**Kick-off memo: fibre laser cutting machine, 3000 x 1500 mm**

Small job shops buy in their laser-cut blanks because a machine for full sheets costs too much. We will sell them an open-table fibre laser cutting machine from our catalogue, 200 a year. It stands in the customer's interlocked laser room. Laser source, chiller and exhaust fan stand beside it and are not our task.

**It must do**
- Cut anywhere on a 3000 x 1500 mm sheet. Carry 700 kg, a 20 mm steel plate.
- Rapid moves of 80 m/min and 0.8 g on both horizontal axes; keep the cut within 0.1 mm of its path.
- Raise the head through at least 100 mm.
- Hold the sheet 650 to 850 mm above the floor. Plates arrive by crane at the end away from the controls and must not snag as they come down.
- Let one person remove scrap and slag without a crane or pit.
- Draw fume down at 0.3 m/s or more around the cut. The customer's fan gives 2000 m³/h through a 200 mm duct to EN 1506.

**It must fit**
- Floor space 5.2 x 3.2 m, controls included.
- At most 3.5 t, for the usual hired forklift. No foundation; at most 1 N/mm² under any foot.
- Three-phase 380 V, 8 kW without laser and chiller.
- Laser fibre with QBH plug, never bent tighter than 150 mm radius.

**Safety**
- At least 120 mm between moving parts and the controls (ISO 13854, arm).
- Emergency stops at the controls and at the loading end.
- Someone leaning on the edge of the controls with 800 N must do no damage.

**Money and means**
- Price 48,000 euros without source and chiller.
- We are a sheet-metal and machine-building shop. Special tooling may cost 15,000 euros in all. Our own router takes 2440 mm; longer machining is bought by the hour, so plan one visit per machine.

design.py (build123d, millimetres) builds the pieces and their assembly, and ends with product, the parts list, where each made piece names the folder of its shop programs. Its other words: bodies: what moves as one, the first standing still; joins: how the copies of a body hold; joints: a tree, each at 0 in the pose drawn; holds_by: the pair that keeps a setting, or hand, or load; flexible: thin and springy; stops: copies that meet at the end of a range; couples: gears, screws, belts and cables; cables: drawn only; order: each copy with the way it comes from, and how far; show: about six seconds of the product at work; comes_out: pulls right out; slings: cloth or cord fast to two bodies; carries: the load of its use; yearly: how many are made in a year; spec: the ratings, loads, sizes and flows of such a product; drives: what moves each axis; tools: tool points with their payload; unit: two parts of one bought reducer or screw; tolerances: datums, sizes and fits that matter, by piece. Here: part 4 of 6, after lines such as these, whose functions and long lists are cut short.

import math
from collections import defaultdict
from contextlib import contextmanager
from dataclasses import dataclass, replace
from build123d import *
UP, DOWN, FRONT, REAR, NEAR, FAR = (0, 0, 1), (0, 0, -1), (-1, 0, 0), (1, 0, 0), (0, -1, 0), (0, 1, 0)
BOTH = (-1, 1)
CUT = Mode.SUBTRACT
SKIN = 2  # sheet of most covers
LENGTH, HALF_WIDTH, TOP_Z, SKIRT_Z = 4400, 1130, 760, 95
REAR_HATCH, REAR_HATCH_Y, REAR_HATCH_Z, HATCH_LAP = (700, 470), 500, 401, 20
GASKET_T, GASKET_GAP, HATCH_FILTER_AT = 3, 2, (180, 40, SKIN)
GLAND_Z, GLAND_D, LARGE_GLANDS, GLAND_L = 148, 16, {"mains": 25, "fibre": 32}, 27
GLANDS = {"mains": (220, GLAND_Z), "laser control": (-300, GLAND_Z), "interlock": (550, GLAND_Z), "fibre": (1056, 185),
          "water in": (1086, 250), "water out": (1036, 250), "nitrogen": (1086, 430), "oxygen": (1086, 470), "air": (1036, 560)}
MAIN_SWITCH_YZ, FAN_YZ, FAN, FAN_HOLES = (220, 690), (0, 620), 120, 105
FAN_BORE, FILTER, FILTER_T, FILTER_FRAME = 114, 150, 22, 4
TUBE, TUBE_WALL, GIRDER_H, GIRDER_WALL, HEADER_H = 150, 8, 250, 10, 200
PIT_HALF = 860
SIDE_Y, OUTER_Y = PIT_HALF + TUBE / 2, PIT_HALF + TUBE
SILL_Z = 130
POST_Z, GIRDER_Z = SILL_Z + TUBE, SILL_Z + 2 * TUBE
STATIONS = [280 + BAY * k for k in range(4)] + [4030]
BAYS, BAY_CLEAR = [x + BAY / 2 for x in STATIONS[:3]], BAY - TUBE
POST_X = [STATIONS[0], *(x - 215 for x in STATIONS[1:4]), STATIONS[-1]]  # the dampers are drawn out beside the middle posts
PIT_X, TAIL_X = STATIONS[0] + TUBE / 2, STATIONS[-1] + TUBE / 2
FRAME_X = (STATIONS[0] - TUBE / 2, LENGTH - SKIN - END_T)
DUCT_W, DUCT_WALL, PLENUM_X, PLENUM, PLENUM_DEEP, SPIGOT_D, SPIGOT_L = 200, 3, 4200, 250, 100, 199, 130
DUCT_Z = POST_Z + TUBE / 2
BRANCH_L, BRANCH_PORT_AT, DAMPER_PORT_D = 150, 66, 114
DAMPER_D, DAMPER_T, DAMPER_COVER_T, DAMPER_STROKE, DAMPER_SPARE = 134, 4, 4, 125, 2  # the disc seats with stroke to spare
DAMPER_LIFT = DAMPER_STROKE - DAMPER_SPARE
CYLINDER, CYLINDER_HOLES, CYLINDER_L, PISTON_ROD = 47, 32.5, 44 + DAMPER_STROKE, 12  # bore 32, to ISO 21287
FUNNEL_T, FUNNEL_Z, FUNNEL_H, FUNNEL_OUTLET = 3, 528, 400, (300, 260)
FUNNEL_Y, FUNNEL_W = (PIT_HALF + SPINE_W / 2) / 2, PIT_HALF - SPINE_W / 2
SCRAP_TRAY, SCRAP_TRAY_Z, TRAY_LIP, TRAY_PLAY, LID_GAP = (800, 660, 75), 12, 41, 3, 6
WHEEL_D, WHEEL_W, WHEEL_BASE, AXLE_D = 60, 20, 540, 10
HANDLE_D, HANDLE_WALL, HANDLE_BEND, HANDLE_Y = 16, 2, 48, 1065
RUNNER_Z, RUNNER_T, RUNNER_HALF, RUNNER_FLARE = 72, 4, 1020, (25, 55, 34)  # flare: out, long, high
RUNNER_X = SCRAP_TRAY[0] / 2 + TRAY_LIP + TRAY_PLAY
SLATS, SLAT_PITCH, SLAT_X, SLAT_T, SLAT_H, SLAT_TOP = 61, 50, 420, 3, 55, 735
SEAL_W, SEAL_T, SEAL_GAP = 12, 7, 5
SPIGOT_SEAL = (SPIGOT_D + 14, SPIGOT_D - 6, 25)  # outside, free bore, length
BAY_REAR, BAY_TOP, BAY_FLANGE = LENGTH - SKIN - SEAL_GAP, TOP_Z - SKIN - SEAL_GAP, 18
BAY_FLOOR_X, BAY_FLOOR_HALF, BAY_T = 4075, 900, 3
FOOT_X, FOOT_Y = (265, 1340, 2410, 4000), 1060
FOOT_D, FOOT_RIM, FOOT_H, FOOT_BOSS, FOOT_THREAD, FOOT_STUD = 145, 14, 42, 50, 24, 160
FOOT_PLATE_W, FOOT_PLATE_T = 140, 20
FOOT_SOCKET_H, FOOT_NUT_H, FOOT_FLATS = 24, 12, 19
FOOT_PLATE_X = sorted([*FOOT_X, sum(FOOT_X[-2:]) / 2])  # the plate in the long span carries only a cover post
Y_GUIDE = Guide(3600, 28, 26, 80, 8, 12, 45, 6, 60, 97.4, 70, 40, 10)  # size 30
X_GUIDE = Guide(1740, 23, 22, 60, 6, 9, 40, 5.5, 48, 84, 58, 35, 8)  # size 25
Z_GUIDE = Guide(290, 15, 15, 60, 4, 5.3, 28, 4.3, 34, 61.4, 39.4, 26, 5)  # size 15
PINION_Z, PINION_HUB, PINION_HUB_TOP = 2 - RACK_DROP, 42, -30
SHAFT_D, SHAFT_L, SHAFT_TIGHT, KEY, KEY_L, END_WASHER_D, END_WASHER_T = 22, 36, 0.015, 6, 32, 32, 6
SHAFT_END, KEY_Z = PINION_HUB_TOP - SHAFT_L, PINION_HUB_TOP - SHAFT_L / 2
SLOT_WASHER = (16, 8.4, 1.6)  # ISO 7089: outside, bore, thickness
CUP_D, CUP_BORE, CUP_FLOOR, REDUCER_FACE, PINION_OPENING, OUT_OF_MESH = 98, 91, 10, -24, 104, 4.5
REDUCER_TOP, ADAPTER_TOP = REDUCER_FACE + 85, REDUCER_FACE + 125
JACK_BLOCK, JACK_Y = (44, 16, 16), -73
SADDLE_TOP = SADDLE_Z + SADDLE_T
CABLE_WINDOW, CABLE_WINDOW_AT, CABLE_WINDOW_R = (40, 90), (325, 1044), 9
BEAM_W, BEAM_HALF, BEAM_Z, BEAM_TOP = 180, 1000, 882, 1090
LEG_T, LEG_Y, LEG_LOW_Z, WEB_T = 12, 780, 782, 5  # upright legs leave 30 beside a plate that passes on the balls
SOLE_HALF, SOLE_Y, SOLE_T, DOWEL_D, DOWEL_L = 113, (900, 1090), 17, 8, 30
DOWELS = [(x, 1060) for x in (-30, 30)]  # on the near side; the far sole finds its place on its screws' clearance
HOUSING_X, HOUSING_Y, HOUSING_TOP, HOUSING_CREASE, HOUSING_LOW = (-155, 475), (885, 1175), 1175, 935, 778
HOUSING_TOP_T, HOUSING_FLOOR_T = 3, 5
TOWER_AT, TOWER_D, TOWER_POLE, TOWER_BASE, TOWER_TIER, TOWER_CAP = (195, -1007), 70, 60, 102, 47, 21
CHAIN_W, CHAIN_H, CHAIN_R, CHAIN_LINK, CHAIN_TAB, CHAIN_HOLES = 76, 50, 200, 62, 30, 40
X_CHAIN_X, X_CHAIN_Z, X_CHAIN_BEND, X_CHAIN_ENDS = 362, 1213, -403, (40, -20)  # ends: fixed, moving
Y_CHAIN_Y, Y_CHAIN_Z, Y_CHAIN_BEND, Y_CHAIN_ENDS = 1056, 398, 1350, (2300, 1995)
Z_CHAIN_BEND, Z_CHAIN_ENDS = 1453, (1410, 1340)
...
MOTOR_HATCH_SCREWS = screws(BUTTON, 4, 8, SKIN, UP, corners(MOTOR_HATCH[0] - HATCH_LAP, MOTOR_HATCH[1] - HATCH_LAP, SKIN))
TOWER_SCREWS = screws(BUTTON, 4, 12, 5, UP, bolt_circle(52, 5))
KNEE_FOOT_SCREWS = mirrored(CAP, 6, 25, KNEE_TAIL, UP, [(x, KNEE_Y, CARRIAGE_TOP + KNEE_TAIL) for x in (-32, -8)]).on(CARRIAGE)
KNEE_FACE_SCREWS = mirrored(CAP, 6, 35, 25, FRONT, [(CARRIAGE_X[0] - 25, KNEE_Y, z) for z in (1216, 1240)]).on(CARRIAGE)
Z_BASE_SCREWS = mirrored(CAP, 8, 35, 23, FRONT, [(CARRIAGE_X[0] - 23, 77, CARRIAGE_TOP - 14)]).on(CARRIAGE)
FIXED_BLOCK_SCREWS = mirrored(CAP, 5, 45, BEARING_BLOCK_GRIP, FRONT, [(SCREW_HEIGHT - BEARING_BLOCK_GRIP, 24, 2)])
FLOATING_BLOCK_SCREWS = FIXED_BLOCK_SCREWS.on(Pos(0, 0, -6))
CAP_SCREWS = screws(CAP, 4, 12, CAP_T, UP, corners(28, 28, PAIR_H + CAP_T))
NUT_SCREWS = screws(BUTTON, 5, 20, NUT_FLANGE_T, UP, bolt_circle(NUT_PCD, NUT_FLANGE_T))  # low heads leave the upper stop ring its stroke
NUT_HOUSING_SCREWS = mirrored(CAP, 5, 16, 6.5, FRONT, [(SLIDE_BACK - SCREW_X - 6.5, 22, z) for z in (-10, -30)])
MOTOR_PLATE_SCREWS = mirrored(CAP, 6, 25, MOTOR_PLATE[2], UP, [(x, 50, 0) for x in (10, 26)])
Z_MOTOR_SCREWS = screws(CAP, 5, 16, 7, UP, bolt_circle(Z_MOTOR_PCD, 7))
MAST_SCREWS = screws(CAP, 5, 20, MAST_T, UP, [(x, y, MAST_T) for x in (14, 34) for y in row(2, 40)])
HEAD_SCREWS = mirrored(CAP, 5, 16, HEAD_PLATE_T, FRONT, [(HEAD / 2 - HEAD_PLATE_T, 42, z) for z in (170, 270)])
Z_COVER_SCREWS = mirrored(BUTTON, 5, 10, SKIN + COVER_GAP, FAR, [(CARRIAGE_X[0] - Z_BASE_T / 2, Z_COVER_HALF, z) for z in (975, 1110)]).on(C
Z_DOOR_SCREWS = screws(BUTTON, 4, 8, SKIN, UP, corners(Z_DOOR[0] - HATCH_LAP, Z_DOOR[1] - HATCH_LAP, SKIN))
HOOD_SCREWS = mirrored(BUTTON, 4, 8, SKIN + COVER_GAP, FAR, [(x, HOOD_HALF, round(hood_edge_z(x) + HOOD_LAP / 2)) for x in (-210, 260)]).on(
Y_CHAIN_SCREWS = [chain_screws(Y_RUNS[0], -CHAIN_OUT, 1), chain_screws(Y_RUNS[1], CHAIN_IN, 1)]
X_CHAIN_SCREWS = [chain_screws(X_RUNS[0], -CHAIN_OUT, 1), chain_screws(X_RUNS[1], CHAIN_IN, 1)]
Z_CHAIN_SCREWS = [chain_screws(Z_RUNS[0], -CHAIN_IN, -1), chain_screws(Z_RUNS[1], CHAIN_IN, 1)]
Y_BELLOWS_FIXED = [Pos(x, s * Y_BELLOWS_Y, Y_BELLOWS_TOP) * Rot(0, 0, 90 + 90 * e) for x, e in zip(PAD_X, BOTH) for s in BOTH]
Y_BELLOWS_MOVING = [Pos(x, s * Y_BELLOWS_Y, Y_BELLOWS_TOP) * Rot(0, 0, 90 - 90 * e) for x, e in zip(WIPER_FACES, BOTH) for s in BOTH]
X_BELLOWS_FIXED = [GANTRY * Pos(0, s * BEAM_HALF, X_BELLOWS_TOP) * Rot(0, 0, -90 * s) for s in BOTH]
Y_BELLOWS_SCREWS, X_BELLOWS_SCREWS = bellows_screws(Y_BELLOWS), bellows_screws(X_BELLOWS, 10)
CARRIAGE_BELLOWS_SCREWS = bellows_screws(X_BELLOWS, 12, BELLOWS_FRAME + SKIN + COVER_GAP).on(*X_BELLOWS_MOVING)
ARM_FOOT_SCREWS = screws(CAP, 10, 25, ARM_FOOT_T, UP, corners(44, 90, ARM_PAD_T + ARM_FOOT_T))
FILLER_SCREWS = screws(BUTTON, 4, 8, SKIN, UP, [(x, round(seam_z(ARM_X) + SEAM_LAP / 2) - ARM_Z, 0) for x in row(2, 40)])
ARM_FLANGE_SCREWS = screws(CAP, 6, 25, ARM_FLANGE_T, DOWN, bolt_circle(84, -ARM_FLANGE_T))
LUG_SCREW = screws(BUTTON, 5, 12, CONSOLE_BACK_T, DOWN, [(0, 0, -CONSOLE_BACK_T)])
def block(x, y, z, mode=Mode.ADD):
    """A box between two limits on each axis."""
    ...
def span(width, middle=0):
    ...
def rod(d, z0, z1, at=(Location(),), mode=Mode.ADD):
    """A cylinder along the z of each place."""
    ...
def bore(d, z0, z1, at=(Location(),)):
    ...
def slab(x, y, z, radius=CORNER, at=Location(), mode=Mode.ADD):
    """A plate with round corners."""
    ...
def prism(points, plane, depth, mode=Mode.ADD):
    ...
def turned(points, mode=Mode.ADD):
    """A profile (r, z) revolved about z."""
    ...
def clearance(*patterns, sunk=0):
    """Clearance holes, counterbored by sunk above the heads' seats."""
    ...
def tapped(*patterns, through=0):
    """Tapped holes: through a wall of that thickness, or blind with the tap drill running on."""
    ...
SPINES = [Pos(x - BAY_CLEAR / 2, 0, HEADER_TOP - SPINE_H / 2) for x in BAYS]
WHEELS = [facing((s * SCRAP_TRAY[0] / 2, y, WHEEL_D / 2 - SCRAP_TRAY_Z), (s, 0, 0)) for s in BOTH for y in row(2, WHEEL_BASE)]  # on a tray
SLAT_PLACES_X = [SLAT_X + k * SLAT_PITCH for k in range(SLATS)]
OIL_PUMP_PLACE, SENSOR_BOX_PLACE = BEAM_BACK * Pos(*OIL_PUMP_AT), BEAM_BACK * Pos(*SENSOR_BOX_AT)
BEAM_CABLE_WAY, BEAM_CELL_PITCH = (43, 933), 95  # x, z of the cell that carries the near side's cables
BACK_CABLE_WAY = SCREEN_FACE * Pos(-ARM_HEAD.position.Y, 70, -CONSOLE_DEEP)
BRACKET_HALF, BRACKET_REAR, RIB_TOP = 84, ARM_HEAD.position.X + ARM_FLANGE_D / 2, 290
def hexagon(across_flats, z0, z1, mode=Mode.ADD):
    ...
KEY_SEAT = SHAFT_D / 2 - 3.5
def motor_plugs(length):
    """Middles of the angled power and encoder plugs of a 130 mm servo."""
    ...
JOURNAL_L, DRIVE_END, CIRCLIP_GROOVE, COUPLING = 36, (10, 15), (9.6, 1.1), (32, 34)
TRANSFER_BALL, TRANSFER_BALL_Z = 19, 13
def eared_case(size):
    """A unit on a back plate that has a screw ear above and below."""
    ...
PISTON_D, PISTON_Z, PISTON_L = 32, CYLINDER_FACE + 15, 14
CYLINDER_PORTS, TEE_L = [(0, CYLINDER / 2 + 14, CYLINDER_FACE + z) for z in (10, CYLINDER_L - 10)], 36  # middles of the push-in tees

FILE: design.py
def make_damper_cylinder():
    with BuildPart() as barrel:
        slab(span(CYLINDER), span(CYLINDER), (CYLINDER_FACE, CYLINDER_FACE + CYLINDER_L), 5)
        for tee in CYLINDER_PORTS:
            rod(10, 0, 15, [facing(tee, NEAR)])
            rod(12, *span(TEE_L), [facing(tee, REAR)])
        bore(PISTON_ROD + 0.06, CYLINDER_FACE, PISTON_Z)
        bore(PISTON_D + 0.06, PISTON_Z - DAMPER_SPARE, PISTON_Z + PISTON_L + DAMPER_LIFT)
        tapped(CYLINDER_SCREWS)
    return barrel.part


def make_damper_rod():
    with BuildPart() as piston:
        rod(PISTON_ROD, DAMPER_T, PISTON_Z)
        rod(PISTON_D, PISTON_Z, PISTON_Z + PISTON_L)
        tapped(DAMPER_SCREW)
    return piston.part


AXLE_STUD_L, AXLE_COLLAR, AXLE_JOURNAL, AXLE_NUT_H = 14, 3, 12, 8.4


def make_wheel_axle():
    with BuildPart() as axle:
        rod(AXLE_D, -AXLE_STUD_L, 0)
        rod(AXLE_JOURNAL, 0, AXLE_COLLAR + WHEEL_W)
        rod(20, 0, AXLE_COLLAR)
        hexagon(17, AXLE_COLLAR + WHEEL_W, AXLE_COLLAR + WHEEL_W + 5)
    return axle.part


def make_tray_wheel():
    with BuildPart() as wheel:
        rod(WHEEL_D, AXLE_COLLAR + 0.1, AXLE_COLLAR + WHEEL_W - 0.1)
        fillet(wheel.edges().filter_by(GeomType.CIRCLE), 3)
        bore(AXLE_JOURNAL + 0.06, 0, AXLE_COLLAR + WHEEL_W)
    return wheel.part


PUMP_PLUG_Y, PUMP_PLUG_L = 47, 20


def make_oil_pump():
    width, height, depth = OIL_PUMP
    with BuildPart() as pump:
        eared_case(OIL_PUMP)
        rod(30, 0, 12, [facing((width / 4, height / 2, 0.6 * depth), FAR)])  # filler cap
        rod(40, depth, depth + 14, [Pos(-width / 4, height / 4)])  # gauge
        rod(14, 0, PUMP_PLUG_L, [facing((width / 2, PUMP_PLUG_Y, 0.8 * depth), REAR)])  # M12 plug
    return pump.part


def make_oil_distributor():
    with BuildPart() as distributor:
        eared_case(OILER)
    return distributor.part


def make_sensor_box():
    with BuildPart() as box:
        eared_case(SENSOR_BOX)
        rod(14, SENSOR_BOX[2], SENSOR_BOX[2] + 14, [Pos(x, y) for x in row(2, 26) for y in row(3, 30)])  # M12 plugs
    return box.part


def top_hat(length, mode=Mode.ADD):
    """DIN rail 35 x 7.5 to EN 60715."""
    half = [(13.5, 0), (13.5, 6.5), (17.5, 6.5), (17.5, 7.5), (12.5, 7.5), (12.5, 1)]
    prism(half + [(-y, z) for y, z in half[::-1]], Plane.YZ.offset(-length / 2), length, mode)


def make_din_rail():
    with BuildPart() as rail:
        top_hat(DIN_RAIL_L)
        clearance(DIN_RAIL_SCREWS)
    return rail.part


def make_module(size):
    width, height, depth = size
    with BuildPart() as module:
        block(span(width), span(height), (4, 0.75 * depth))
        block(span(width), span(45), (4, depth))
        top_hat(width, CUT)
    return module.part


def make_earth_tag():
    with BuildPart() as tag:
        rod(12, 0, EARTH_TAG_T)
        block((0, 20), span(6), (0, EARTH_TAG_T))
        rod(7, 10, 20, [facing((0, 0, 4), REAR)])
        bore(6.4, 0, EARTH_TAG_T)
    return tag.part


def make_fan():
    with BuildPart() as fan:
        slab(span(FAN), span(FAN), (-SKIN - 38, -SKIN), 6)
        bore(FAN_BORE, -SKIN - 38, -SKIN)
        rod(46, -SKIN - 36, -SKIN - 4)
        with Locations(*(Rot(0, 0, 72 * k) * Pos(39, 0, -22) * Rot(35, 0, 0) for k in range(5))):
            Box(37, 26, 2)
        tapped(FAN_SCREWS, through=10)
    return fan.part


MAT_D, MAT_Z = FAN_BORE + 12, (FILTER_FRAME, FILTER_T - FILTER_FRAME)


def make_air_filter():
    with BuildPart() as grille:
        slab(span(FILTER), span(FILTER), (0, FILTER_T), 8)
        bore(FAN_BORE, 0, FILTER_FRAME)
        bore(MAT_D, *MAT_Z)
        for y in row(8, 12):
            slab(span(FAN_BORE), span(8, y), (MAT_Z[1] - 1, FILTER_T), mode=CUT)
        clearance(FILTER_SCREWS)
        bore(10, 0, FILTER_T, FILTER_SCREWS.seats)
    return grille.part


def make_hatch_gasket():
    with BuildPart() as gasket:
        slab(span(REAR_HATCH[0]), span(REAR_HATCH[1]), (-GASKET_T, 0), 8)
        slab(span(REAR_HATCH[0] - 2 * HATCH_LAP), span(REAR_HATCH[1] - 2 * HATCH_LAP), (-GASKET_T, 0), 12, mode=CUT)
        bore(CLEARANCE[REAR_HATCH_SCREWS.d], 0, -SKIN - GASKET_T, REAR_HATCH_SCREWS.seats)
    return gasket.part


def make_bay_seal():
    """One loop of foam tape, on the flanges round the top and the back of the bay."""
    front, low, half = TAIL_X + BAY_FLANGE, SILL_Z - BAY_FLANGE + SEAL_W, PIT_HALF - BAY_FLANGE
    with BuildPart() as seal:
        block((front - SEAL_W, BAY_REAR + SEAL_T), span(2 * (half + SEAL_W)), (low - SEAL_W, BAY_TOP + SEAL_T))
        fillet(seal.edges().filter_by(Axis.Y).group_by(Axis.Z)[-1].sort_by(Axis.X)[-1], SEAL_T)
        block((front - SEAL_W, BAY_REAR), span(2 * PIT_HALF), (low - SEAL_W, BAY_TOP), CUT)
        block((front, LENGTH), span(2 * half), (low, TOP_Z), CUT)
    return seal.part


def make_cable_entry():
    with BuildPart() as entry:
        slab(span(CABLE_ENTRY[0]), span(CABLE_ENTRY[1]), (0, CABLE_ENTRY[2]), 6)
        bore(10, 0, CABLE_ENTRY[2], [Pos(x, y) for x in row(5, LANE) for y in row(3, LANE)])  # each has a membrane that grips its cable
        clearance(ENTRY_SCREWS)
    return entry.part


def make_gland(d, passage):
    with BuildPart() as gland:
        rod(d, -10, 0)
        hexagon(d + 5, 0, 6)
        turned([(0, 6), (d / 2 + 1.5, 6), (d / 2 + 1.5, 20), (passage / 2 + 1, GLAND_L), (0, GLAND_L)])
        bore(passage, -10, GLAND_L)
    return gland.part


def make_hose_bulkhead(hose):
    with BuildPart() as union:
        rod(GLAND_D, -20, GLAND_L - 4)
        hexagon(GLAND_D + 5, 0, 6)
        rod(GLAND_D - 3, -24, GLAND_L)  # release collets
        bore(hose, -24, GLAND_L)
    return union.part


def make_display():
    with BuildPart() as display:
        slab(span(SCREEN[0] - 1), span(SCREEN[1] - 1), (-SKIN, -0.5))
        block(span(SCREEN[0] + 12), span(SCREEN[1] + 46), (-2 * SKIN, -SKIN))
        block(span(SCREEN[0] + 12), span(SCREEN[1] + 12), (-DISPLAY_DEEP, -2 * SKIN))
        bore(CLEARANCE[4], -2 * SKIN, 0, [Pos(*p) for p in DISPLAY_STUDS])
    return display.part


def make_keyboard():
    length, width, height = KEYBOARD
    with BuildPart() as keyboard:
        slab(span(length), span(width), (0, height - 5), 6)
        with BuildSketch(Plane.XY.offset(height - 5)):
            with GridLocations(24, 21, 6, 14):
                Rectangle(19, 17)
        extrude(amount=5)
    return keyboard.part


def make_mouse():
    length, width, height = MOUSE
    with BuildPart() as mouse:
        with BuildSketch(Plane.XZ):
            with BuildLine():
                Polyline((-length / 2, 18), (-length / 2, 0), (length / 2, 0), (length / 2, 18))
                ThreePointArc((length / 2, 18), (0, height), (-length / 2, 18))
            make_face()
        extrude(amount=width / 2, both=True)
        fillet(mouse.edges().filter_by(GeomType.CIRCLE), 12)
        slab(span(length - 1), span(width - 1), (0, height), 20, mode=Mode.INTERSECT)
    return mouse.part


BEZEL_H, BARREL_L, BUTTON_TAIL_D, STOP_TRAVEL = 11, 18, 18, 5


def make_button_barrel():
    with BuildPart() as barrel:
        turned([(0, -BARREL_L), (11, -BARREL_L), (11, 0), (14.75, 0), (14.75, BEZEL_H - 2), (12.75, BEZEL_H), (10.05, BEZEL_H), (10.05, 1), (0, 1)])
    return barrel.part


def make_push_button():
    with BuildPart() as button:
        add(make_button_barrel())
        rod(19, 1, BEZEL_H + 2)
        rod(BUTTON_TAIL_D, -44, -BARREL_L)
    return button.part


def make_contact_block():
    with BuildPart() as contacts:
        slab(span(30), span(38), (-46, 4 - BARREL_L), 2)
        bore(22, -BARREL_L, 0)
    return contacts.part


def make_stop_head():
    with BuildPart() as head:
        rod(40, 20, 39)
        fillet(head.edges().sort_by(Axis.Z)[-1], 9)
        rod(20, 1 + STOP_TRAVEL, 20)
    return head.part


def make_switch_knob():
    with BuildPart() as knob:
        rod(20, 1, BEZEL_H + 1)
        rod(48, BEZEL_H + 1, BEZEL_H + 7)
        slab(span(12), span(46), (BEZEL_H + 7, BEZEL_H + 27))
    return knob.part


def make_switch_contacts():
    with BuildPart() as contacts:
        slab(span(54), span(64), (-80, 4 - BARREL_L))
        bore(22, -BARREL_L, 0)
    return contacts.part


STUD_Z, FLATS_Z = (4, 4 + FOOT_STUD), (FOOT_H + 4, FOOT_H + 18)


def make_foot_stud():
    with BuildPart() as stud:
        rod(FOOT_THREAD, *STUD_Z)
        for s in BOTH:
            block((s * FOOT_FLATS / 2, s * FOOT_THREAD), span(FOOT_THREAD), FLATS_Z, CUT)
    return stud.part


# ================================================================ assembly, step by step
PLACES, BODIES, JOINS, STEPS = defaultdict(list), defaultdict(list, bed=[]), [], [[]]
LIFT = 1700  # clears the whole machine from above


def new(piece, places, body="bed"):
    """Notes copies of a piece at their places, and gives their names."""
    places = places if isinstance(places, (list, tuple)) else [places]
    names = [f"{piece}-{len(PLACES[piece]) + k + 1}" for k in range(len(places))]
    PLACES[piece] += places
    BODIES[body] += names
    return names


def way_of(frame, local=UP):
    return [round(v, 6) for v in (frame * Pos(*local)).position - frame.position]


def put(names, way=UP, travel=LIFT, **how):
    STEPS[-1].append({"put": names, **(how or {"from": way, "travel": travel})})
    return names


def join(kind, ones, others):
    """Joins two lists of copies pair by pair; a list of one serves all of the other."""
    count = max(len(ones), len(others))
    JOINS.extend([ones[k % len(ones)], others[k % len(others)], kind] for k in range(count))


def weld(names, *onto, way=UP, travel=LIFT):
    """MAG fillets on the bed, TIG on sheet and aluminium."""
    for others in onto:
        join("weld", names, others)
    return put(names, way, travel)


def clinch(sheets, t, pattern, body="bed"):
    """Nuts behind a sheet of thickness t; several sheets share the pattern evenly."""
    for k, seat in enumerate(pattern.seats):
        nut = put(new(f"Clinch nut M{pattern.d}", seat * facing((0, 0, -pattern.grip - t), DOWN), body), way_of(seat, DOWN), 10)
        join("press", nut, [sheets[k * len(sheets) // len(pattern.seats)]])


def tag_on(point, body="bed"):
    put(new("Earth tag", point, body), way_of(point), 25)
    put(new("Toothed washer", point * Pos(0, 0, EARTH_TAG_T), body), way_of(point), 25)


def earth(sheet, t, name):
    """A flush clinch stud with tag, toothed washer and nut."""
    point = EARTH_POINTS[name]
    join("press", put(new("Earth stud", point * Pos(0, 0, -t)), way_of(point, DOWN), 25), sheet)
    tag_on(point)
    put(new("Earth nut", point * Pos(0, 0, EARTH_TAG_T + LOCK_WASHER_T)), way_of(point), 25)


def line_holes(places, plates, body="bed"):
    for place, plate in zip(places, plates):
        join("glue", put(new("Cable bush", place, body), way_of(place), 20), [plate])


def fasten(pattern, body="bed", room=4):
    by_way = defaultdict(list)
    for name, seat in zip(new(pattern.name, pattern.seats, body), pattern.seats):
        by_way[tuple(way_of(seat))].append(name)
    for way, names in by_way.items():
        put(names, way, pattern.length + room)


@contextmanager
def aside(group, *way, **how):
    """Builds a group on the bench, then puts it in."""
    STEPS.append([])
    yield
    steps = STEPS.pop()
    STEPS[-1].append({"group": group, "steps": steps})
    put([f"@{group}"], *way, **how)


def weld_bed():
    sills = put(new("Side sill", [Pos(FRAME_X[0], s * SIDE_Y, SILL_Z + TUBE / 2) for s in BOTH]))
    cross_sills = weld(new("Cross sill", CROSS_SILLS), sills[:1], sills[1:])
    posts = weld(new("Post", [Pos(x, s * SIDE_Y, POST_Z) for x in POST_X for s in BOTH]), sills)
    with aside("extraction duct"):
        duct = put(new("Duct", Pos(FRAME_X[0], 0, DUCT_Z)))
        weld(new("Duct cap", facing((FRAME_X[0], 0, DUCT_Z), FRONT, FAR)), duct)
        bay_front = weld(new("Bay front", Location()), duct, way=REAR, travel=200)
        for seat in DAMPERS.values():
            branch = weld(new("Duct branch", seat), duct, way=way_of(seat), travel=100)
            weld(new("Panel lug", [seat * Pos(x, 0, BRANCH_L - LUG) for x in DAMPER_LUG_X]), branch, way=way_of(seat), travel=100)
        plenum = weld(new("Plenum", facing((PLENUM_X, 0, DUCT_Z), REAR, FAR)), duct)
        lid = weld(new("Plenum lid", facing((PLENUM_X + PLENUM_DEEP, 0, DUCT_Z), REAR, FAR)), plenum)
        weld(new("Exhaust spigot", facing((PLENUM_X + PLENUM_DEEP + DUCT_WALL, 0, DUCT_Z), REAR, FAR)), lid)
    join("weld", duct, cross_sills)
    girders = weld(new("Near girder", GIRDERS[0]) + new("Far girder", GIRDERS[1]), posts)
    headers = weld(new("Front header", HEADERS[0]) + new("Middle header", HEADERS[1:3]) + new("Rear header", HEADERS[3]) + new("Tail tube", HEADERS[4]), girders[:1], girders[1:], duct)
    join("weld", [f"Duct branch-{k + 1}" for k in range(len(DAMPERS))], headers[1:4])
    weld(new("Spine", SPINES), headers[:3], headers[1:4])
    weld(new("Panel lug", PANEL_LUGS), cross_sills[-1:] + headers[-1:], way=REAR, travel=400)
    weld(new("End plate", END_PLATES), sills, girders)
    pads = weld(new("Rail pad", PADS), girders)
    short_pads = weld(new("Short rail pad", PADS), girders, pads)
    weld(new("Buffer post", Y_STOPS), girders)
    feet = [Pos(x, s * FOOT_Y, SILL_Z - FOOT_PLATE_T) * Rot(0, 0, 90 - 90 * s) for s in BOTH for x in FOOT_PLATE_X]
    foot_plates = weld(new("Foot plate", feet), [sill for sill in sills for _ in FOOT_PLATE_X], way=DOWN, travel=100)
    weld(new("Foot socket", [foot * Pos(0, 0, SILL_Z - FOOT_PLATE_T) for foot in FEET]), [plate for plate, x in zip(foot_plates, 2 * FOOT_PLATE_X) if x in FOOT_X], way=DOWN, travel=50)
    floor = weld(new("Bay floor", BAY_FLOOR), sills, cross_sills[-1:], bay_front, way=DOWN, travel=100)
    weld(new("Near bay side", Location()) + new("Far bay side", Location()), girders, bay_front, floor)
    with aside("chain trough", FAR, 300):
        trough = put(new("Chain trough", TROUGH))
        clinch(trough, TROUGH_T, Y_CHAIN_SCREWS[0].on(Y_CHAIN))
    join("weld", trough, sills[1:])
    weld(new("Arm pad", ARM_PAD), posts[:1], way=NEAR, travel=300)
    weld(new("Cover post", COVER_POSTS), foot_plates)
    with aside("funnels"):
        cells = [Pos(x, s * FUNNEL_Y, FUNNEL_Z) for s in BOTH for x in BAYS]
        rear_halves = put(new("Funnel half", cells))
        front_halves = weld(new("Funnel half", [cell * HALF_TURN for cell in cells]), rear_halves, way=DOWN, travel=400)
    join("weld", rear_halves, headers[1:4])
    join("weld", front_halves, headers[:3])
    lids = weld(new("Tray lid", CELLS), rear_halves, front_halves, way=DOWN, travel=70)
    for turn in (Location(), HALF_TURN):
        weld(new("Tray runner", [Pos(x, 0, RUNNER_Z) * turn * Pos(RUNNER_X, 0) for x in BAYS]), sills[:1], sills[1:], lids, way=DOWN, travel=70)
    # The bed is now stress relieved, then milled and drilled on both pads in one set-up. The anchors follow, as they stand in the cutter's run-out.
    weld(new("Bellows anchor", ANCHORS), [short_pads[0], pads[1], pads[0], short_pads[1]], girders)
    # It is then painted with its seats masked.
    earth(floor, BAY_T, "bed")
    line_holes([facing((ARM_X, -PIT_HALF, ARM_Z), FAR)], posts)


def fit_feet():
    """Each stud is locked in its pad with threadlocker. Its flats level the bed and its nut locks it; spanners reach both under the skirt."""
    with aside("feet", DOWN, 100):
        put(new("Foot pad", FEET))
        put(new("Foot stud", FEET))
        put(new("Foot nut", [foot * Pos(0, 0, SILL_Z - FOOT_PLATE_T - FOOT_SOCKET_H - FOOT_NUT_H) for foot in FEET]))


def fit_dampers():
    """They stand open, and go in through the side of the frame."""
    for name, seat in DAMPERS.items():
        lifted = seat * Pos(0, 0, DAMPER_LIFT)
        with aside(name, path=[way_of(seat, (0, 0, 640)), (130, 0, 0), way_of(seat, (0, 0, 500))]):
            put(new("Damper cover", seat))
            put(new("Damper cylinder", seat) + new("Damper rod", lifted, name), way_of(seat), 200)
            fasten(CYLINDER_SCREWS.on(seat))
            put(new("Damper disc", lifted, name), way_of(seat, DOWN), 30)
            fasten(DAMPER_SCREW.on(lifted), name)
        fasten(DAMPER_COVER_SCREWS.on(seat))


def fit_guides(axis, rails, pattern, blocks, fixed, moving, length):
    put(new(f"{axis} rail", rails, fixed), way_of(rails[0]))
    fasten(pattern.on(*rails), fixed)
    for pair, end in ((blocks[:2], FRONT), (blocks[2:], REAR)):  # the blocks run on from the rails' ends
        run = length / 2 + 55 - end[0] * (rails[0].inverse() * pair[0]).position.X
        put(new(f"{axis} block", pair, moving), path=[way_of(rails[0], (end[0] * run, 0, 0)), way_of(rails[0], (0, 0, 200))])


def fit_buffers(piece, studs, body="bed"):
    for seat in studs.seats:
        put(new(piece, seat, body), way_of(seat), 20)


def fit_way(racks, switches, body):
    for place in racks:
        put(new("Rack", place, body), path=[way_of(place, (0, 26, 0)), (0, 0, 200)])
    fasten(RACK_SCREWS.on(*racks), body)
    put(new("Limit switch", switches, body))
    fasten(SWITCH_SCREWS.on(*switches), body)


DRAWERS = {f"{('near', 'far')[k // len(BAYS)]} drawer {k % len(BAYS) + 1}": cell * Pos(0, 0, SCRAP_TRAY_Z) for k, cell in enumerate(CELLS)}
LAST_SLATS = 10  # these stay out until the front cover is screwed on


def fit_scrap_trays():
    for name, place in DRAWERS.items():
        with aside(name, way_of(place, FAR), 1200):
            tray = put(new("Scrap tray", place, name))
            weld(new("Tray handle", place * Pos(0, 0, SCRAP_TRAY[2] - HANDLE_D / 2), name), tray, way=DOWN, travel=100)
            for k, wheel in enumerate(WHEELS, 1):
                hub = place * wheel
                put(new("Wheel axle", hub, name) + new("Tray wheel", hub, f"{name} wheel {k}"), way_of(hub), 50)
                put(new("Axle nut", hub * Pos(0, 0, -SKIN - AXLE_NUT_H), name), way_of(hub, DOWN), 30)


def lay_slats(places_x, combs):
    slats = put(new("Slat", [Pos(x, 0, SLAT_TOP - SLAT_H) for x in places_x]))
    for comb in combs:
        join("rests", slats, [comb])

def fit_table():
    combs = put(new("Comb", COMBS))
    fasten(SIDE_COMB_SCREWS)
    fasten(MID_COMB_SCREWS)
    over_headers, over_spines = [Pos(x, 0) for x in STATIONS[1:3]], [Pos(x, 0) for x in BAYS]
    put(new("Heat shield", over_headers) + new("Long heat shield", over_headers) + new("Spine shield", over_spines))
    fasten(HEADER_SHIELD_SCREWS.on(*over_headers))
    fasten(SPINE_SHIELD_SCREWS.on(*over_spines))
    lay_slats(SLAT_PLACES_X[LAST_SLATS:], combs)
    put(new("Rear deck", Location()))
    fasten(DECK_FRONT_SCREWS)
    fasten(DECK_REAR_SCREWS)
    put(new("Ball transfer", BALLS) + new("Transfer ball", [place * Pos(0, 0, TRANSFER_BALL_Z) for place in BALLS]))
    fasten(BALL_SCREWS.on(*BALLS))
    return combs


def fit_electrics():
    with aside("electric panels", REAR, 600):
        panels = put(new("Control panel", E_PANEL) + new("Drive panel", E_PANEL))
        join("press", put(new("Standoff", [BOARD_PLACE * Pos(*p, -STANDOFF_L) for p in BOARD_POSTS]), FRONT, 30), panels[:1])  # clinched
        put(new("IO board", BOARD_PLACE), REAR, 50)
        fasten(BOARD_SCREWS.on(BOARD_PLACE))
        earth(panels[:1], E_PANEL_T, "control panel")
        earth(panels[1:], E_PANEL_T, "drive panel")
        with aside("switchgear", REAR, 200):
            rail = put(new("DIN rail", E_PANEL * Pos(*DIN_RAIL_AT)))
            for name, (_, places) in MODULES.items():
                for y in places:
                    join("clamp", put(new(name, E_PANEL * Pos(y, DIN_RAIL_AT[1])), FAR, DIN_RAIL_L), rail)  # by its sprung rail clip
        fasten(DIN_RAIL_SCREWS.on(E_PANEL * Pos(*DIN_RAIL_AT)))
        for name, (size, places) in UNITS.items():
            frames = [E_PANEL * Pos(*p) for p in places]
            put(new(name, frames), REAR, 250)
            fasten(ear_screws(size).on(*frames))
    fasten(E_PANEL_SCREWS)
    for place in CABLE_ENTRIES:
        put(new("Cable entry", place), way_of(place), 20)
    fasten(ENTRY_SCREWS.on(*CABLE_ENTRIES), room=BAY_FLANGE)
    put(new("Lead gland", LEAD_GLANDS), NEAR, 40)
    put(new("Lead gland nut", [place * Pos(0, 0, -BAY_T - PANEL_NUT_H) for place in LEAD_GLANDS]), FAR, 20)
    for (name, place), pattern in zip(VALVE_PLACES.items(), VALVE_SCREWS):
        put(new(name, place), FAR, 200)
        fasten(pattern)


def fit_gantry():
    body = "gantry"
    with aside("saddles"):
        saddles = put(new("Near saddle", SADDLES[0], body) + new("Far saddle", SADDLES[1], body))
        put(new("Rack guard", GUARDS, body))
        fasten(GUARD_SCREWS.on(*GUARDS), body)
        put(new("Striker bar", STRIKER_BARS, body), DOWN, 60)
        fasten(STRIKER_BAR_SCREWS.on(*STRIKER_BARS), body)
        put(new("Pinion guard", PINION_GUARDS, body), DOWN, 100)
        fasten(PINION_GUARD_SCREWS.on(*PINION_GUARDS), body)
    fasten(Y_BLOCK_SCREWS.on(*Y_BLOCKS), body)
    put(new("Wiper plate", WIPERS, body))
    for pattern in WIPER_SCREWS:
        fasten(pattern, body)
    put(new("Oil distributor", SADDLE_OILERS, body))
    fasten(OILER_SCREWS.on(*SADDLE_OILERS), body)
    with aside("chain hanger", FAR, 300):
        hanger = put(new("Chain hanger", HANGER, body))
        for pattern in (HANGER_SCREWS.on(HANGER), Y_CHAIN_SCREWS[1].on(Y_CHAIN)):
            clinch(hanger, HANGER_T, pattern, body)
    fasten(HANGER_SCREWS.on(HANGER), body)
    with aside("beam"):
        beam = put(new("Beam", BEAM, body))
        cheeks = weld(new("Leg cheek", [end * Pos(s * (BEAM_W - LEG_T) / 2, BEAM_HALF, BEAM_Z) for s in BOTH for end in GANTRY_ENDS], body), beam, way=DOWN, travel=200)
        weld(new("Leg web", [end * Pos(0, LEG_Y, LEG_LOW_Z) * Rot(0, 0, 90) for end in GANTRY_ENDS], body), cheeks, way=DOWN, travel=200)
        soles = weld(new("Leg sole", SOLES, body), cheeks, way=DOWN, travel=200)
        ends = weld(new("Beam end", BEAM_ENDS, body), beam, soles)
        line_holes([GANTRY * facing((BEAM_CABLE_WAY[0], s * (BEAM_HALF + LEG_T), BEAM_CABLE_WAY[1] + z), (0, s, 0)) for z in (0, BEAM_CELL_PITCH) for s in BOTH], 2 * ends, body)
        tag_on(GANTRY_EARTH, body)
        fasten(EARTH_SCREW, body)
        fit_guides("X", X_RAILS, X_RAIL_SCREWS, X_BLOCKS, body, "carriage", X_GUIDE.length)
        fit_way(X_RACK_PLACES, X_SWITCHES, body)
        with aside("X stops"):
            put(new("Stop block", X_STOPS, body))
            fit_buffers("Buffer", BUFFER_STUD.on(*X_STOPS), body)
        fasten(STOP_SCREWS.on(*X_STOPS), body)
    fasten(SOLE_SCREWS, body)
    join("press", put(new("Dowel", [GANTRY_ENDS[0] * Pos(*p, SADDLE_TOP - DOWEL_L / 2) for p in DOWELS], body)), saddles[:1])
    with aside("chain tray", REAR, 400):
        tray = put(new("Chain tray", TRAY, body))
        clinch(tray, TROUGH_T, X_CHAIN_SCREWS[0].on(X_CHAIN), body)
        weld(new("Tray bracket", TRAY_BRACKETS, body), tray, way=DOWN, travel=100)
    fasten(TRAY_BRACKET_SCREWS.on(*TRAY_BRACKETS), body)
    for name, size, place in (("Oil pump", OIL_PUMP, OIL_PUMP_PLACE), ("Sensor box", SENSOR_BOX, SENSOR_BOX_PLACE)):
        put(new(name, place, body))
        fasten(ear_screws(size, 12).on(place), body)
    with aside("carriage"):
        put(new("Carriage plate", CARRIAGE_PLATE, "carriage"))
        put(new("Stop block", STRIKERS, "carriage"), DOWN, 60)
        fasten(STOP_SCREWS.on(*STRIKERS), "carriage")
    fasten(X_BLOCK_SCREWS.on(*X_BLOCKS), "carriage")


RACK_DRIVES = [("Y near", "Y", "gantry", Y_DRIVES[0]), ("Y far", "Y", "gantry", Y_DRIVES[1]), ("X", "X", "carriage", X_DRIVE)]


def fit_rack_drive(name, axis, body, at):
    pinion, rotor, flange_face = f"{name} pinion", f"{name} rotor", at * Pos(0, 0, ADAPTER_TOP)
    with aside(f"{name} reducer", path=[way_of(at, (0, OUT_OF_MESH, 0)), (0, 0, 600)]):
        put(new("Reducer plate", at, body))
        output = put(new("Reducer output", at, pinion) + new("Reducer case", at, body) + new("Reducer input", at, rotor))[:1]
        fasten(REDUCER_SCREWS.on(at), body)
        put(new("Key", at * Pos(0, KEY_SEAT, KEY_Z), pinion), path=[way_of(at, (0, KEY, 0)), (0, 0, -60)])
        join("press", put(new("Pinion", at, pinion), DOWN, 60), output)
        put(new("End washer", at * Pos(0, 0, PINION_Z), pinion), DOWN, 20)
        fasten(PINION_SCREW.on(at), pinion)
    put(new("Jack block", at * Pos(0, JACK_Y), body))
    put(new("Slot washer", REDUCER_PLATE_SCREWS.on(at).seats, body), UP, 25)
    for pattern in (JACK_BLOCK_SCREWS, JACK_SCREW, REDUCER_PLATE_SCREWS.on(Pos(0, 0, SLOT_WASHER[2]))):
        fasten(pattern.on(at), body)
    put(new("Motor adapter", at, body))
    fasten(ADAPTER_SCREWS.on(at), body)
    put(new(f"{axis} motor", flange_face, body) + new(f"{axis} motor rotor", flange_face, rotor))
    fasten(MOTOR_SCREWS.on(flange_face), body)


LOCK_NUT_H = 8


def fit_z_unit():
    body, screw = "carriage", "Z screw"
    with aside("Z unit", FRONT, 400):
        base = put(new("Z base", Z_BASE, body))
        fit_guides("Z", Z_RAILS, Z_RAIL_SCREWS, Z_BLOCKS, body, "slide", Z_GUIDE.length)
        put(new("Limit switch", Z_SWITCHES, body), FRONT, 60)
        fasten(SWITCH_SCREWS.on(*Z_SWITCHES), body)
        with aside("ball screw", FRONT, 120):
            spindle = put(new("Ball screw", SHOULDER, screw) + new("Ball nut", NUT, "slide"))[:1]
            put(new("Nut housing", NUT, "slide"), DOWN, 200)
            fasten(NUT_SCREWS.on(NUT), "slide")
            with aside("fixed bearing", UP, 120):
                seat = put(new("Fixed bearing block", SHOULDER, body))
                join("glue", put(new("Stop ring", SHOULDER * Pos(0, 0, -BEARING_LIP - STOP_RING_T), body), DOWN, 20), seat)
                for z in (0, BEARING_7001[2]):
                    put(new("Thrust bearing outer", SHOULDER * Pos(0, 0, z), body) + new("Thrust bearing inner", SHOULDER * Pos(0, 0, z), screw), UP, 40)
                put(new("Bearing cap", SHOULDER * Pos(0, 0, PAIR_H), body), UP, 20)
                fasten(CAP_SCREWS.on(SHOULDER), body)
            put(new("Bearing spacer", SHOULDER * Pos(0, 0, PAIR_H), screw), UP, 60)
            put(new("Bearing lock nut", SHOULDER * Pos(0, 0, PAIR_H + SPACER_L), screw), UP, 60)
            tail = SCREW_TAIL * Pos(0, 0, -BEARING_6000[2])
            with aside("floating bearing", DOWN, 60):
                seat = put(new("Floating bearing block", SCREW_TAIL, body))
                join("glue", put(new("Stop ring", SCREW_TAIL * Pos(0, 0, FLOATING_BLOCK_Z[1]), body), UP, 20), seat)
                put(new("Tail bearing outer", tail, body) + new("Tail bearing inner", tail, screw), DOWN, 40)
            put(new("Circlip", tail * Pos(0, 0, -1), screw), DOWN, 30)
        fasten(FIXED_BLOCK_SCREWS.on(SHOULDER), body)
        fasten(FLOATING_BLOCK_SCREWS.on(SCREW_TAIL), body)
        coupling = put(new("Coupling", SHOULDER * Pos(0, 0, JOURNAL_L + 1) * HALF_TURN, screw), UP, 80)
        put(new("Z motor plate", Z_MOTOR_SEAT, body), UP, 60)
        fasten(MOTOR_PLATE_SCREWS.on(Z_MOTOR_SEAT), body)
        join("press", put(new("Small dowel", Z_DOWEL_PLACES, body), UP, 30), base)
        motor = put(new("Z motor", Z_MOTOR_SEAT, body) + new("Z motor rotor", Z_MOTOR_SEAT, screw), UP, 80)
        join("clamp", coupling, spindle + motor[1:])
        fasten(Z_MOTOR_SCREWS.on(Z_MOTOR_SEAT), body)
        put(new("Oil distributor", CARRIAGE_OILER, body), REAR, 60)
        fasten(OILER_SCREWS.on(CARRIAGE_OILER), body)
        put(new("Knee", KNEES, body), REAR, 60)
        fasten(KNEE_FACE_SCREWS, body)
    fasten(Z_BASE_SCREWS, body)
    fasten(KNEE_FOOT_SCREWS, body)
    put(new("Z slide", SLIDE, "slide"), FRONT, 100)
    fasten(Z_BLOCK_SCREWS.on(*Z_BLOCKS), "slide")
    fasten(NUT_HOUSING_SCREWS.on(NUT), "slide")


def fit_head():
    body, lens = "slide", TIP * Pos(0, 0, FOCAL_LENGTH)
    put(new("Chain mast", MAST, body), FRONT, 100)
    fasten(MAST_SCREWS.on(MAST), body)
    stack = {"Head body": 0, "Sensor cone": 0, "Ceramic ring": 15, "Nozzle": 0, "Window drawer": WINDOW_Z, "Protective window": WINDOW_Z - WINDOW_T / 2,
             "Collimating lens": COLLIMATOR_LENS_Z, "Fibre plug": QBH_Z}
    put([copy for name, z in stack.items() for copy in new(name, TIP * Pos(0, 0, z), body)] + new("Lens cell", lens, "lens") + new("Focusing lens", lens, "lens"), FRONT, 200)
    fasten(HEAD_SCREWS.on(TIP), body)
    put(new("Oil distributor", SLIDE_OILER, body), FRONT, 100)
    fasten(OILER_SCREWS.on(SLIDE_OILER), body)


def fit_chains():
    for axis, place, patterns, bodies in (("Y", Y_CHAIN, Y_CHAIN_SCREWS, ("bed", "gantry")), ("X", X_CHAIN, X_CHAIN_SCREWS, ("gantry", "carriage")), ("Z", Z_CHAIN, Z_CHAIN_SCREWS, ("carriage", "slide"))):
        put(new(f"{axis} cable chain", place, bodies[0]), in_place="threaded")  # laid in link by link
        for pattern, body in zip(patterns, bodies):
            fasten(pattern.on(place), body)


def fit_gantry_covers():
    with aside("Z cover"):
        near = put(new("Z cover", CARRIAGE, "carriage"))
        between = weld(new("Z cover back", CARRIAGE, "carriage") + new("Chain anchor", CHAIN_ANCHOR, "carriage"), near, way=FAR, travel=250)
        shelf = weld(new("Chain shelf", CHAIN_SHELF, "carriage"), between[:1], way=FAR, travel=100)
        far = weld(new("Z cover side", CARRIAGE, "carriage"), near + between + shelf, way=FAR, travel=100)
        clinch(near + far, SKIN, HOOD_SCREWS, "carriage")
        clinch(near, SKIN, Z_DOOR_SCREWS.on(CARRIAGE * Z_DOOR_PLACE), "carriage")
    fasten(Z_COVER_SCREWS, "carriage")
    fit_chains()
    body = "gantry"
    put(new("Near X bellows", X_BELLOWS_FIXED[0], "carriage") + new("Far X bellows", X_BELLOWS_FIXED[1], "carriage"))
    fasten(X_BELLOWS_SCREWS.on(*X_BELLOWS_FIXED), body)
    fasten(CARRIAGE_BELLOWS_SCREWS, "carriage")
    put(new("Front Y bellows", Y_BELLOWS_FIXED[:2], body) + new("Rear Y bellows", Y_BELLOWS_FIXED[2:], body))
    fasten(Y_BELLOWS_SCREWS.on(*Y_BELLOWS_FIXED))
    fasten(Y_BELLOWS_SCREWS.on(*Y_BELLOWS_MOVING), body)
    with aside("housings"):
        shells = put(new("Near housing", GANTRY, body) + new("Far housing", GANTRY, body))
        clinch(shells, SKIN, MOTOR_HATCH_SCREWS.on(*MOTOR_HATCHES), body)
        floors = weld(new("Housing floor", HOUSING_FLOORS, body), shells)
        weld(new("Housing wall", [GANTRY * Pos(0, s * (HOUSING_Y[0] + SKIN / 2), HOUSING_LOW) for s in BOTH], body), shells, floors)
        weld(new("Cover lug", HOUSING_LUGS, body), shells)
    fasten(HOUSING_FLOOR_SCREWS, body)
    # Cables, hoses and the fibre are now laid into the opened chains, before the hood and the tops close their way.
    with aside("hood"):
        hood = put(new("Hood", CARRIAGE, "carriage"))
        weld(new("Hood side", CARRIAGE, "carriage"), hood, way=FAR, travel=100)
    fasten(HOOD_SCREWS, "carriage")
    put(new("Z door", CARRIAGE * Z_DOOR_PLACE, "carriage"), FRONT, 100)
    fasten(Z_DOOR_SCREWS.on(CARRIAGE * Z_DOOR_PLACE), "carriage")
    with aside("housing tops"):
        tops = put(new("Near housing top", GANTRY, body) + new("Far housing top", GANTRY, body))
        clinch(tops[:1], HOUSING_TOP_T, TOWER_SCREWS.on(TOWER), body)
    fasten(HOUSING_SCREWS, body)
    fasten(HOUSING_LUG_SCREWS, body)
    for place in MOTOR_HATCHES:
        put(new("Motor hatch", place, body), way_of(place), 100)
    fasten(MOTOR_HATCH_SCREWS.on(*MOTOR_HATCHES), body)
    tiers = ("Green lamp", "Yellow lamp", "Red lamp", "Tower cap")
    put(new("Tower base", TOWER, body) + [copy for k, name in enumerate(tiers) for copy in new(name, TOWER * Pos(0, 0, TOWER_BASE + k * TOWER_TIER), body)])
    fasten(TOWER_SCREWS.on(TOWER), body)


PANEL_NUT_H, STOP_COLLAR_T = 5, 1


def fit_operators(places, head, head_body="bed", collar=0):
    """22 mm panel operators: barrel and head from the front, nut and contacts from behind."""
    put(new(f"{head} barrel", places) + new(head, places, head_body), way_of(places[0]), 60)
    put(new(f"{head} nut", [place * Pos(0, 0, -SKIN - collar - PANEL_NUT_H) for place in places]), way_of(places[0], DOWN), 30)
    put(new(f"{head} contacts", places), way_of(places[0], DOWN), 30)


STOP_BUTTONS = ("near rear stop", "far rear stop", "console stop")


def fit_emergency_stop(place, body):
    put(new("Stop collar", place), way_of(place), 30)
    fit_operators([place * Pos(0, 0, STOP_COLLAR_T)], "Emergency stop", head_body=body, collar=STOP_COLLAR_T)


def fit_filter(place, pattern):
    put(new("Air filter", place) + new("Filter mat", place * Pos(0, 0, MAT_Z[0])), REAR, 50)
    fasten(pattern.on(place))


def fit_arm():
    with aside("console arm", path=[(0, -20, 0), (30, 0, 0), (0, -400, 0)]):
        arm = put(new("Console arm", ARM_ROOT))
        weld(new("Arm flange", CONSOLE * ARM_HEAD), arm)
        weld(new("Arm foot", ARM_PAD), arm, way=FAR, travel=50)
    fasten(ARM_FOOT_SCREWS.on(ARM_PAD))


def fit_console():
    face = CONSOLE * SCREEN_FACE
    with aside("console"):
        skin = put(new("Console face", CONSOLE))
        well = weld(new("Keyboard well", CONSOLE * Pos(WELL_X, 0, -SKIN - WELL_DEEP)), skin, way=NEAR, travel=500)
        for s in BOTH:
            with aside(f"console cheek {s + 2}", (0, s, 0), 100):
                cheek = put(new("Console cheek", CONSOLE * Pos(0, s * (CONSOLE_HALF - SKIN / 2), 0)))
                weld(new("Cover lug", [CONSOLE * lug for lug in LUGS if lug.position.Y * s > 0]), cheek, way=(0, -s, 0), travel=50)
            join("weld", cheek, skin)
        screen, inward = face * Pos(*SCREEN_AT), way_of(face, DOWN)
        studs = [screen * facing(p, DOWN) for p in DISPLAY_STUDS]
        join("press", put(new("Display stud", studs), way_of(face), 20), skin)  # clinched
        put(new("Grommet", CONSOLE * Pos(WELL_X, 0, -WELL_DEEP) * Pos(*WELL_CABLE_WAY)), UP, 40)
        put(new("Display", screen), inward, 150)
        put(new("Display nut", [stud * Pos(0, 0, 2 * SKIN) for stud in studs]), inward, 12)
        fit_emergency_stop(face * Pos(BUTTON_X, STOP_BUTTON_Y), STOP_BUTTONS[-1])
        put(new("Push button", [face * Pos(BUTTON_X, y) for y in BUTTON_Y]), way_of(face), 60)
        put(new("Push button nut", [face * Pos(BUTTON_X, y, -SKIN - PANEL_NUT_H) for y in BUTTON_Y]), inward, 50)
        with aside("console back", (1, 0, -1), 200):
            back = put(new("Console back", CONSOLE))
            bracket = weld(new("Console bracket", CONSOLE), back, way=REAR, travel=300)
            weld(new("Console rib", [CONSOLE * Pos(0, ARM_HEAD.position.Y + s * (BRACKET_HALF + RIB_T / 2), 0) for s in BOTH]), back, bracket, way=REAR, travel=300)
            put(new("Large grommet", CONSOLE * BACK_CABLE_WAY * Pos(0, 0, CONSOLE_BACK_T)), way_of(face), 40)
        fasten(LUG_SCREW.on(*LUGS).on(CONSOLE))
    fasten(ARM_FLANGE_SCREWS.on(CONSOLE * ARM_HEAD))
    join("rests", put(new("Keyboard", CONSOLE * Pos(*KEYBOARD_AT, -WELL_DEEP)) + new("Mouse", CONSOLE * Pos(*MOUSE_AT, -WELL_DEEP))), well)

def fit_bed_covers():
    with aside("front skirt", FRONT, 400):
        clinch(put(new("Front skirt", Location())), SKIN, NOSE_SCREWS)
    fasten(FRONT_SKIRT_SCREWS)
    fit_arm()
    with aside("near skirt", NEAR, 400):
        clinch(put(new("Near skirt", Location())), SKIN, FILLER_SCREWS.on(ARM_WAY))
    put(new("Far skirt", Location()), FAR, 300)
    fasten(SKIRT_SCREWS)
    put(new("Near side cover", Location()), path=[(0, -100, 0), (0, 0, LIFT)])
    with aside("far side cover", FAR, 300):
        clinch(put(new("Far side cover", Location())), SKIN, GAS_HATCH_SCREWS.on(GAS_HATCH_PLACE))
    fasten(SIDE_LAP_SCREWS)
    for piece, place, pattern in (("Arm filler", ARM_WAY, FILLER_SCREWS), ("Gas hatch", GAS_HATCH_PLACE, GAS_HATCH_SCREWS)):
        put(new(piece, place), way_of(place), 50)
        fasten(pattern.on(place))
    join("glue", put(new("Bay seal", Location()), (1, 0, 1), 100), ["Bay front-1", "Bay floor-1", "Near bay side-1", "Far bay side-1"])
    with aside("rear cover", REAR, 600):
        cover = put(new("Rear cover", Location()))
        clinch(cover, SKIN, REAR_HATCH_SCREWS.on(*REAR_HATCHES))
        earth(cover, SKIN, "rear cover")
        join("glue", put(new("Spigot seal", REAR_WALL * Pos(0, DUCT_Z, -SKIN - SPIGOT_SEAL[2])), FRONT, 40), cover)
        for piece, lines in (("Mains gland", ["mains"]), ("Fibre gland", ["fibre"]), ("Gland", ["interlock", "laser control"]),
                             ("Water bulkhead", ["water in", "water out"]), ("Hose bulkhead", ["oxygen", "nitrogen", "air"])):
            put(new(piece, [REAR_WALL * Pos(*GLANDS[line]) for line in lines]), REAR, 40)
            put(new(f"{piece} nut", [REAR_WALL * Pos(*GLANDS[line], -SKIN - PANEL_NUT_H) for line in lines]), FRONT, 40)
        put(new("Fan", REAR_WALL * Pos(*FAN_YZ)), FRONT, 400)  # it blows filtered air in, so that dust is kept out of every gap
        fit_filter(REAR_WALL * Pos(*FAN_YZ), FAN_SCREWS)
        fit_operators([REAR_WALL * Pos(*MAIN_SWITCH_YZ)], "Main switch")
        for place, body in zip(REAR_STOPS, STOP_BUTTONS):
            fit_emergency_stop(place, body)
    fasten(REAR_COVER_SCREWS)
    for side, place in zip(("near", "far"), REAR_HATCHES):
        with aside(f"{side} hatch", REAR, 100):
            hatch, outlet = put(new("Rear hatch", place)), place * Pos(*HATCH_FILTER_AT)
            clinch(hatch, SKIN, FILTER_SCREWS.on(outlet))
            earth(hatch, SKIN, f"{side} hatch")
            join("glue", put(new("Hatch gasket", place), FRONT, 40), hatch)
            fit_filter(outlet, FILTER_SCREWS)
    fasten(REAR_HATCH_SCREWS.on(*REAR_HATCHES))
    fit_console()
    put(new("Front cover", Location()))
    for pattern in (NOSE_SCREWS, PIT_WALL_SCREWS, POST_TOP_SCREWS, ANCHOR_TOP_SCREWS.on(*ANCHORS)):
        fasten(pattern)
    put(new("Front panel", Location()))
    fasten(FRONT_PANEL_SCREWS)


def assemble():
    weld_bed()
    fit_feet()
    fit_guides("Y", Y_RAILS, Y_RAIL_SCREWS, Y_BLOCKS, "bed", "gantry", Y_GUIDE.length)
    fit_way(Y_RACK_PLACES, Y_SWITCHES, "bed")
    fit_buffers("Y buffer", Y_BUFFER_STUD.on(*Y_STOPS))
    fit_dampers()
    fit_scrap_trays()
    combs = fit_table()
    fit_electrics()
    fit_gantry()
    for drive in RACK_DRIVES:
        fit_rack_drive(*drive)
    fit_z_unit()
    fit_head()
    fit_gantry_covers()
    fit_bed_covers()
    lay_slats(SLAT_PLACES_X[:LAST_SLATS], combs)


assemble()


# ================================================================ cables and hoses
CABLES = []  # each is tied at both ends of a chain and clipped along its way; ties and clips are not drawn
POWER, ENCODER, SIGNAL, FIBRE, EARTH = (f"{colour} rubber" for colour in ("orange", "dark grey", "black", "yellow", "green-yellow"))
WATER, GAS, AIR, OIL = (f"{colour} plastic hose" for colour in ("blue", "black", "grey", "white"))
LEAD_D, FIBRE_D, FIBRE_BEND = 4, 7, 150  # a sensor's lead or an oil line; the fibre, and its least radius outside the chains
UNDERPASS_Z, HOSE_Y, HOOD_DIP = 200, OUTER_Y + 20, Z_CHAIN_ENDS[0] - 65
PANEL_X = E_PANEL.position.X


def on(body, frame, *points):
    return [(body, (frame * Pos(*p)).position) for p in points]


def bed(*points):
    return on("bed", Location(), *points)


def gantry(*points):
    return on("gantry", GANTRY, *points)


def carriage(*points):
    return on("carriage", CARRIAGE, *points)


def cable(d, finish, *legs, radius=None):
    """Lays a cable along a polyline and rounds its corners, to six diameters where there is room."""
    bodies, points = zip(*(corner for leg in legs for corner in leg))
    ways = [(b - a).normalized() for a, b in zip(points, points[1:])]
    turns = [0] + [math.tan(math.radians(a.get_angle(b)) / 2) for a, b in zip(ways, ways[1:])] + [0]
    room = [(b - a).length / max(s + t, 1e-6) for a, b, s, t in zip(points, points[1:], turns, turns[1:])]
    through = [(bodies[0], points[0], ways[0])]
    for k in range(1, len(ways)):
        setback = turns[k] * min(radius or 6 * d if turns[k] > 0.3 else CHAIN_OUT, room[k - 1], room[k])
        through += [(bodies[k], points[k] - ways[k - 1] * setback, ways[k - 1]), (bodies[k], points[k] + ways[k] * setback, ways[k])]
    through.append((bodies[-1], points[-1], ways[-1]))
    apart = [stop for stop, after in zip(through, through[1:]) if (after[1] - stop[1]).length > 2] + through[-1:]
    CABLES.append({"d": d, "finish": finish, "through": [[body, [round(v, 2) for v in p], [round(v, 4) for v in way]] for body, p, way in apart]})


def beside(path, offset):
    """The line that runs along a path at an offset, as one of a bundle."""
    points, offset = [p for _, p in path], Vector(offset)
    ways = [(b - a).normalized() for a, b in zip(points, points[1:])]
    line = [points[0] + offset]
    for corner, before, after in zip(points[1:], ways, ways[1:] + ways[-1:]):
        mitre = offset.dot(after) / (1 + before.dot(after))
        line.append(corner + offset - before * mitre)
        offset -= (before + after) * mitre
    return [(body, p) for (body, _), p in zip(path, line)]


def through_chain(place, runs, fixed, moving, across, inward):
    r, step = CHAIN_R - LANE * inward, math.pi / 6
    bend = [(-r / math.cos(step / 2) * math.cos(a), r / math.cos(step / 2) * math.sin(a), LANE * across) for a in row(6, step)]
    return on(fixed, place, (runs[0], -r, LANE * across), *bend[:3]) + on(moving, place, *bend[3:])


def port(name, side, along=0, copy=0, out=24):
    """A terminal on the top (side 1) or underside (-1) of a unit on the panels."""
    (_, height, _), places = {**UNITS, **MODULES}[name]
    y, z = places[copy] if name in UNITS else (places[copy], DIN_RAIL_AT[1])
    return Vector(PANEL_X + out, y + along, z + side * height / 2)


def terminal(name):
    x, side = BOARD_TERMINALS[name]
    return (BOARD_PLACE * Pos(x, side * (BOARD[1] / 2 - TERMINAL_INSET), BOARD[2] + 5)).position


def at_height(point, z):
    return point.X, point.Y, z


def jumper(d, finish, one, other, z, *via):
    cable(d, finish, bed(one, at_height(one, z), *via, at_height(other, z), other))


def harness(lane, layer, y):
    return HARNESS_X + LANE * lane, y, HARNESS_Z + LANE * layer


def from_drive(name, copy, lane, layer):
    plug = port(name, -1, 0, copy, HARNESS_X + LANE * lane - PANEL_X)
    return bed(plug, harness(lane, layer, plug.Y))


def from_control(start, lane, layer):
    """From the control panel, under the fume duct."""
    x, _, z = harness(lane, layer, 0)
    low = UNDERPASS_Z + LANE * layer
    level = z + 20 if start.Z > BOARD_AT[1] else start.Z - 35
    return bed(start, at_height(start, level), (x, -280, level), (x, -160, low), (x, 160, low), (x, 270, z))


def inlet(name, x=LENGTH + GLAND_L):
    return x, *GLANDS[name]


def valve_port(name, along=0):
    """A hose fitting under a valve block."""
    return Vector(VALVE_BLOCKS[name][1] + along, HOSE_Y, VALVE_PLACES[name].position.Z - VALVE_BLOCKS[name][0][1] / 2)


def along_trough(lane, layer, x):
    return x, Y_CHAIN_Y + LANE * lane, Y_CHAIN_Z - CHAIN_R + LANE * layer


def from_trough(lane, layer, riser):
    """Along the trough, through the Y chain and up through the saddle."""
    y, high, window = Y_CHAIN_Y + LANE * lane, Y_CHAIN_Z + CHAIN_R - LANE * layer, CABLE_WINDOW_AT[0] + LANE * layer
    return (bed(along_trough(lane, layer, TROUGH_X[1])) + through_chain(Y_CHAIN, Y_RUNS, "bed", "gantry", -lane, layer)
            + gantry((window, y, high), (window, y, SADDLE_TOP + 45), (X_CHAIN_X + LANE * lane, Y_CHAIN_Y + LANE * riser, SADDLE_TOP + 145)))


def to_gantry(lane, layer, riser):
    """Out of the bay's far side, down to the trough and on to the gantry."""
    y = Y_CHAIN_Y + LANE * lane
    return bed(harness(lane, layer, y), (TAIL_X, y, HARNESS_Z + LANE * layer)) + from_trough(lane, layer, riser)


def along_tray(lane, layer, y):
    return X_CHAIN_X + LANE * lane, y, X_CHAIN_Z - CHAIN_R + LANE * layer


def hood_lane(lane):
    return 62 + 9 * lane


def to_carriage(lane, layer):
    """Through the X chain, and forward along the far side of the hood."""
    return through_chain(X_CHAIN, X_RUNS, "gantry", "carriage", lane, layer) + carriage((X_CHAIN_X + LANE * lane, hood_lane(lane), X_CHAIN_Z + CHAIN_R - LANE * layer))


def plugs(drive, length, frame):
    return [(frame.inverse() * drive * Pos(0, 0, ADAPTER_TOP) * Pos(*p)).position for p in motor_plugs(length)]
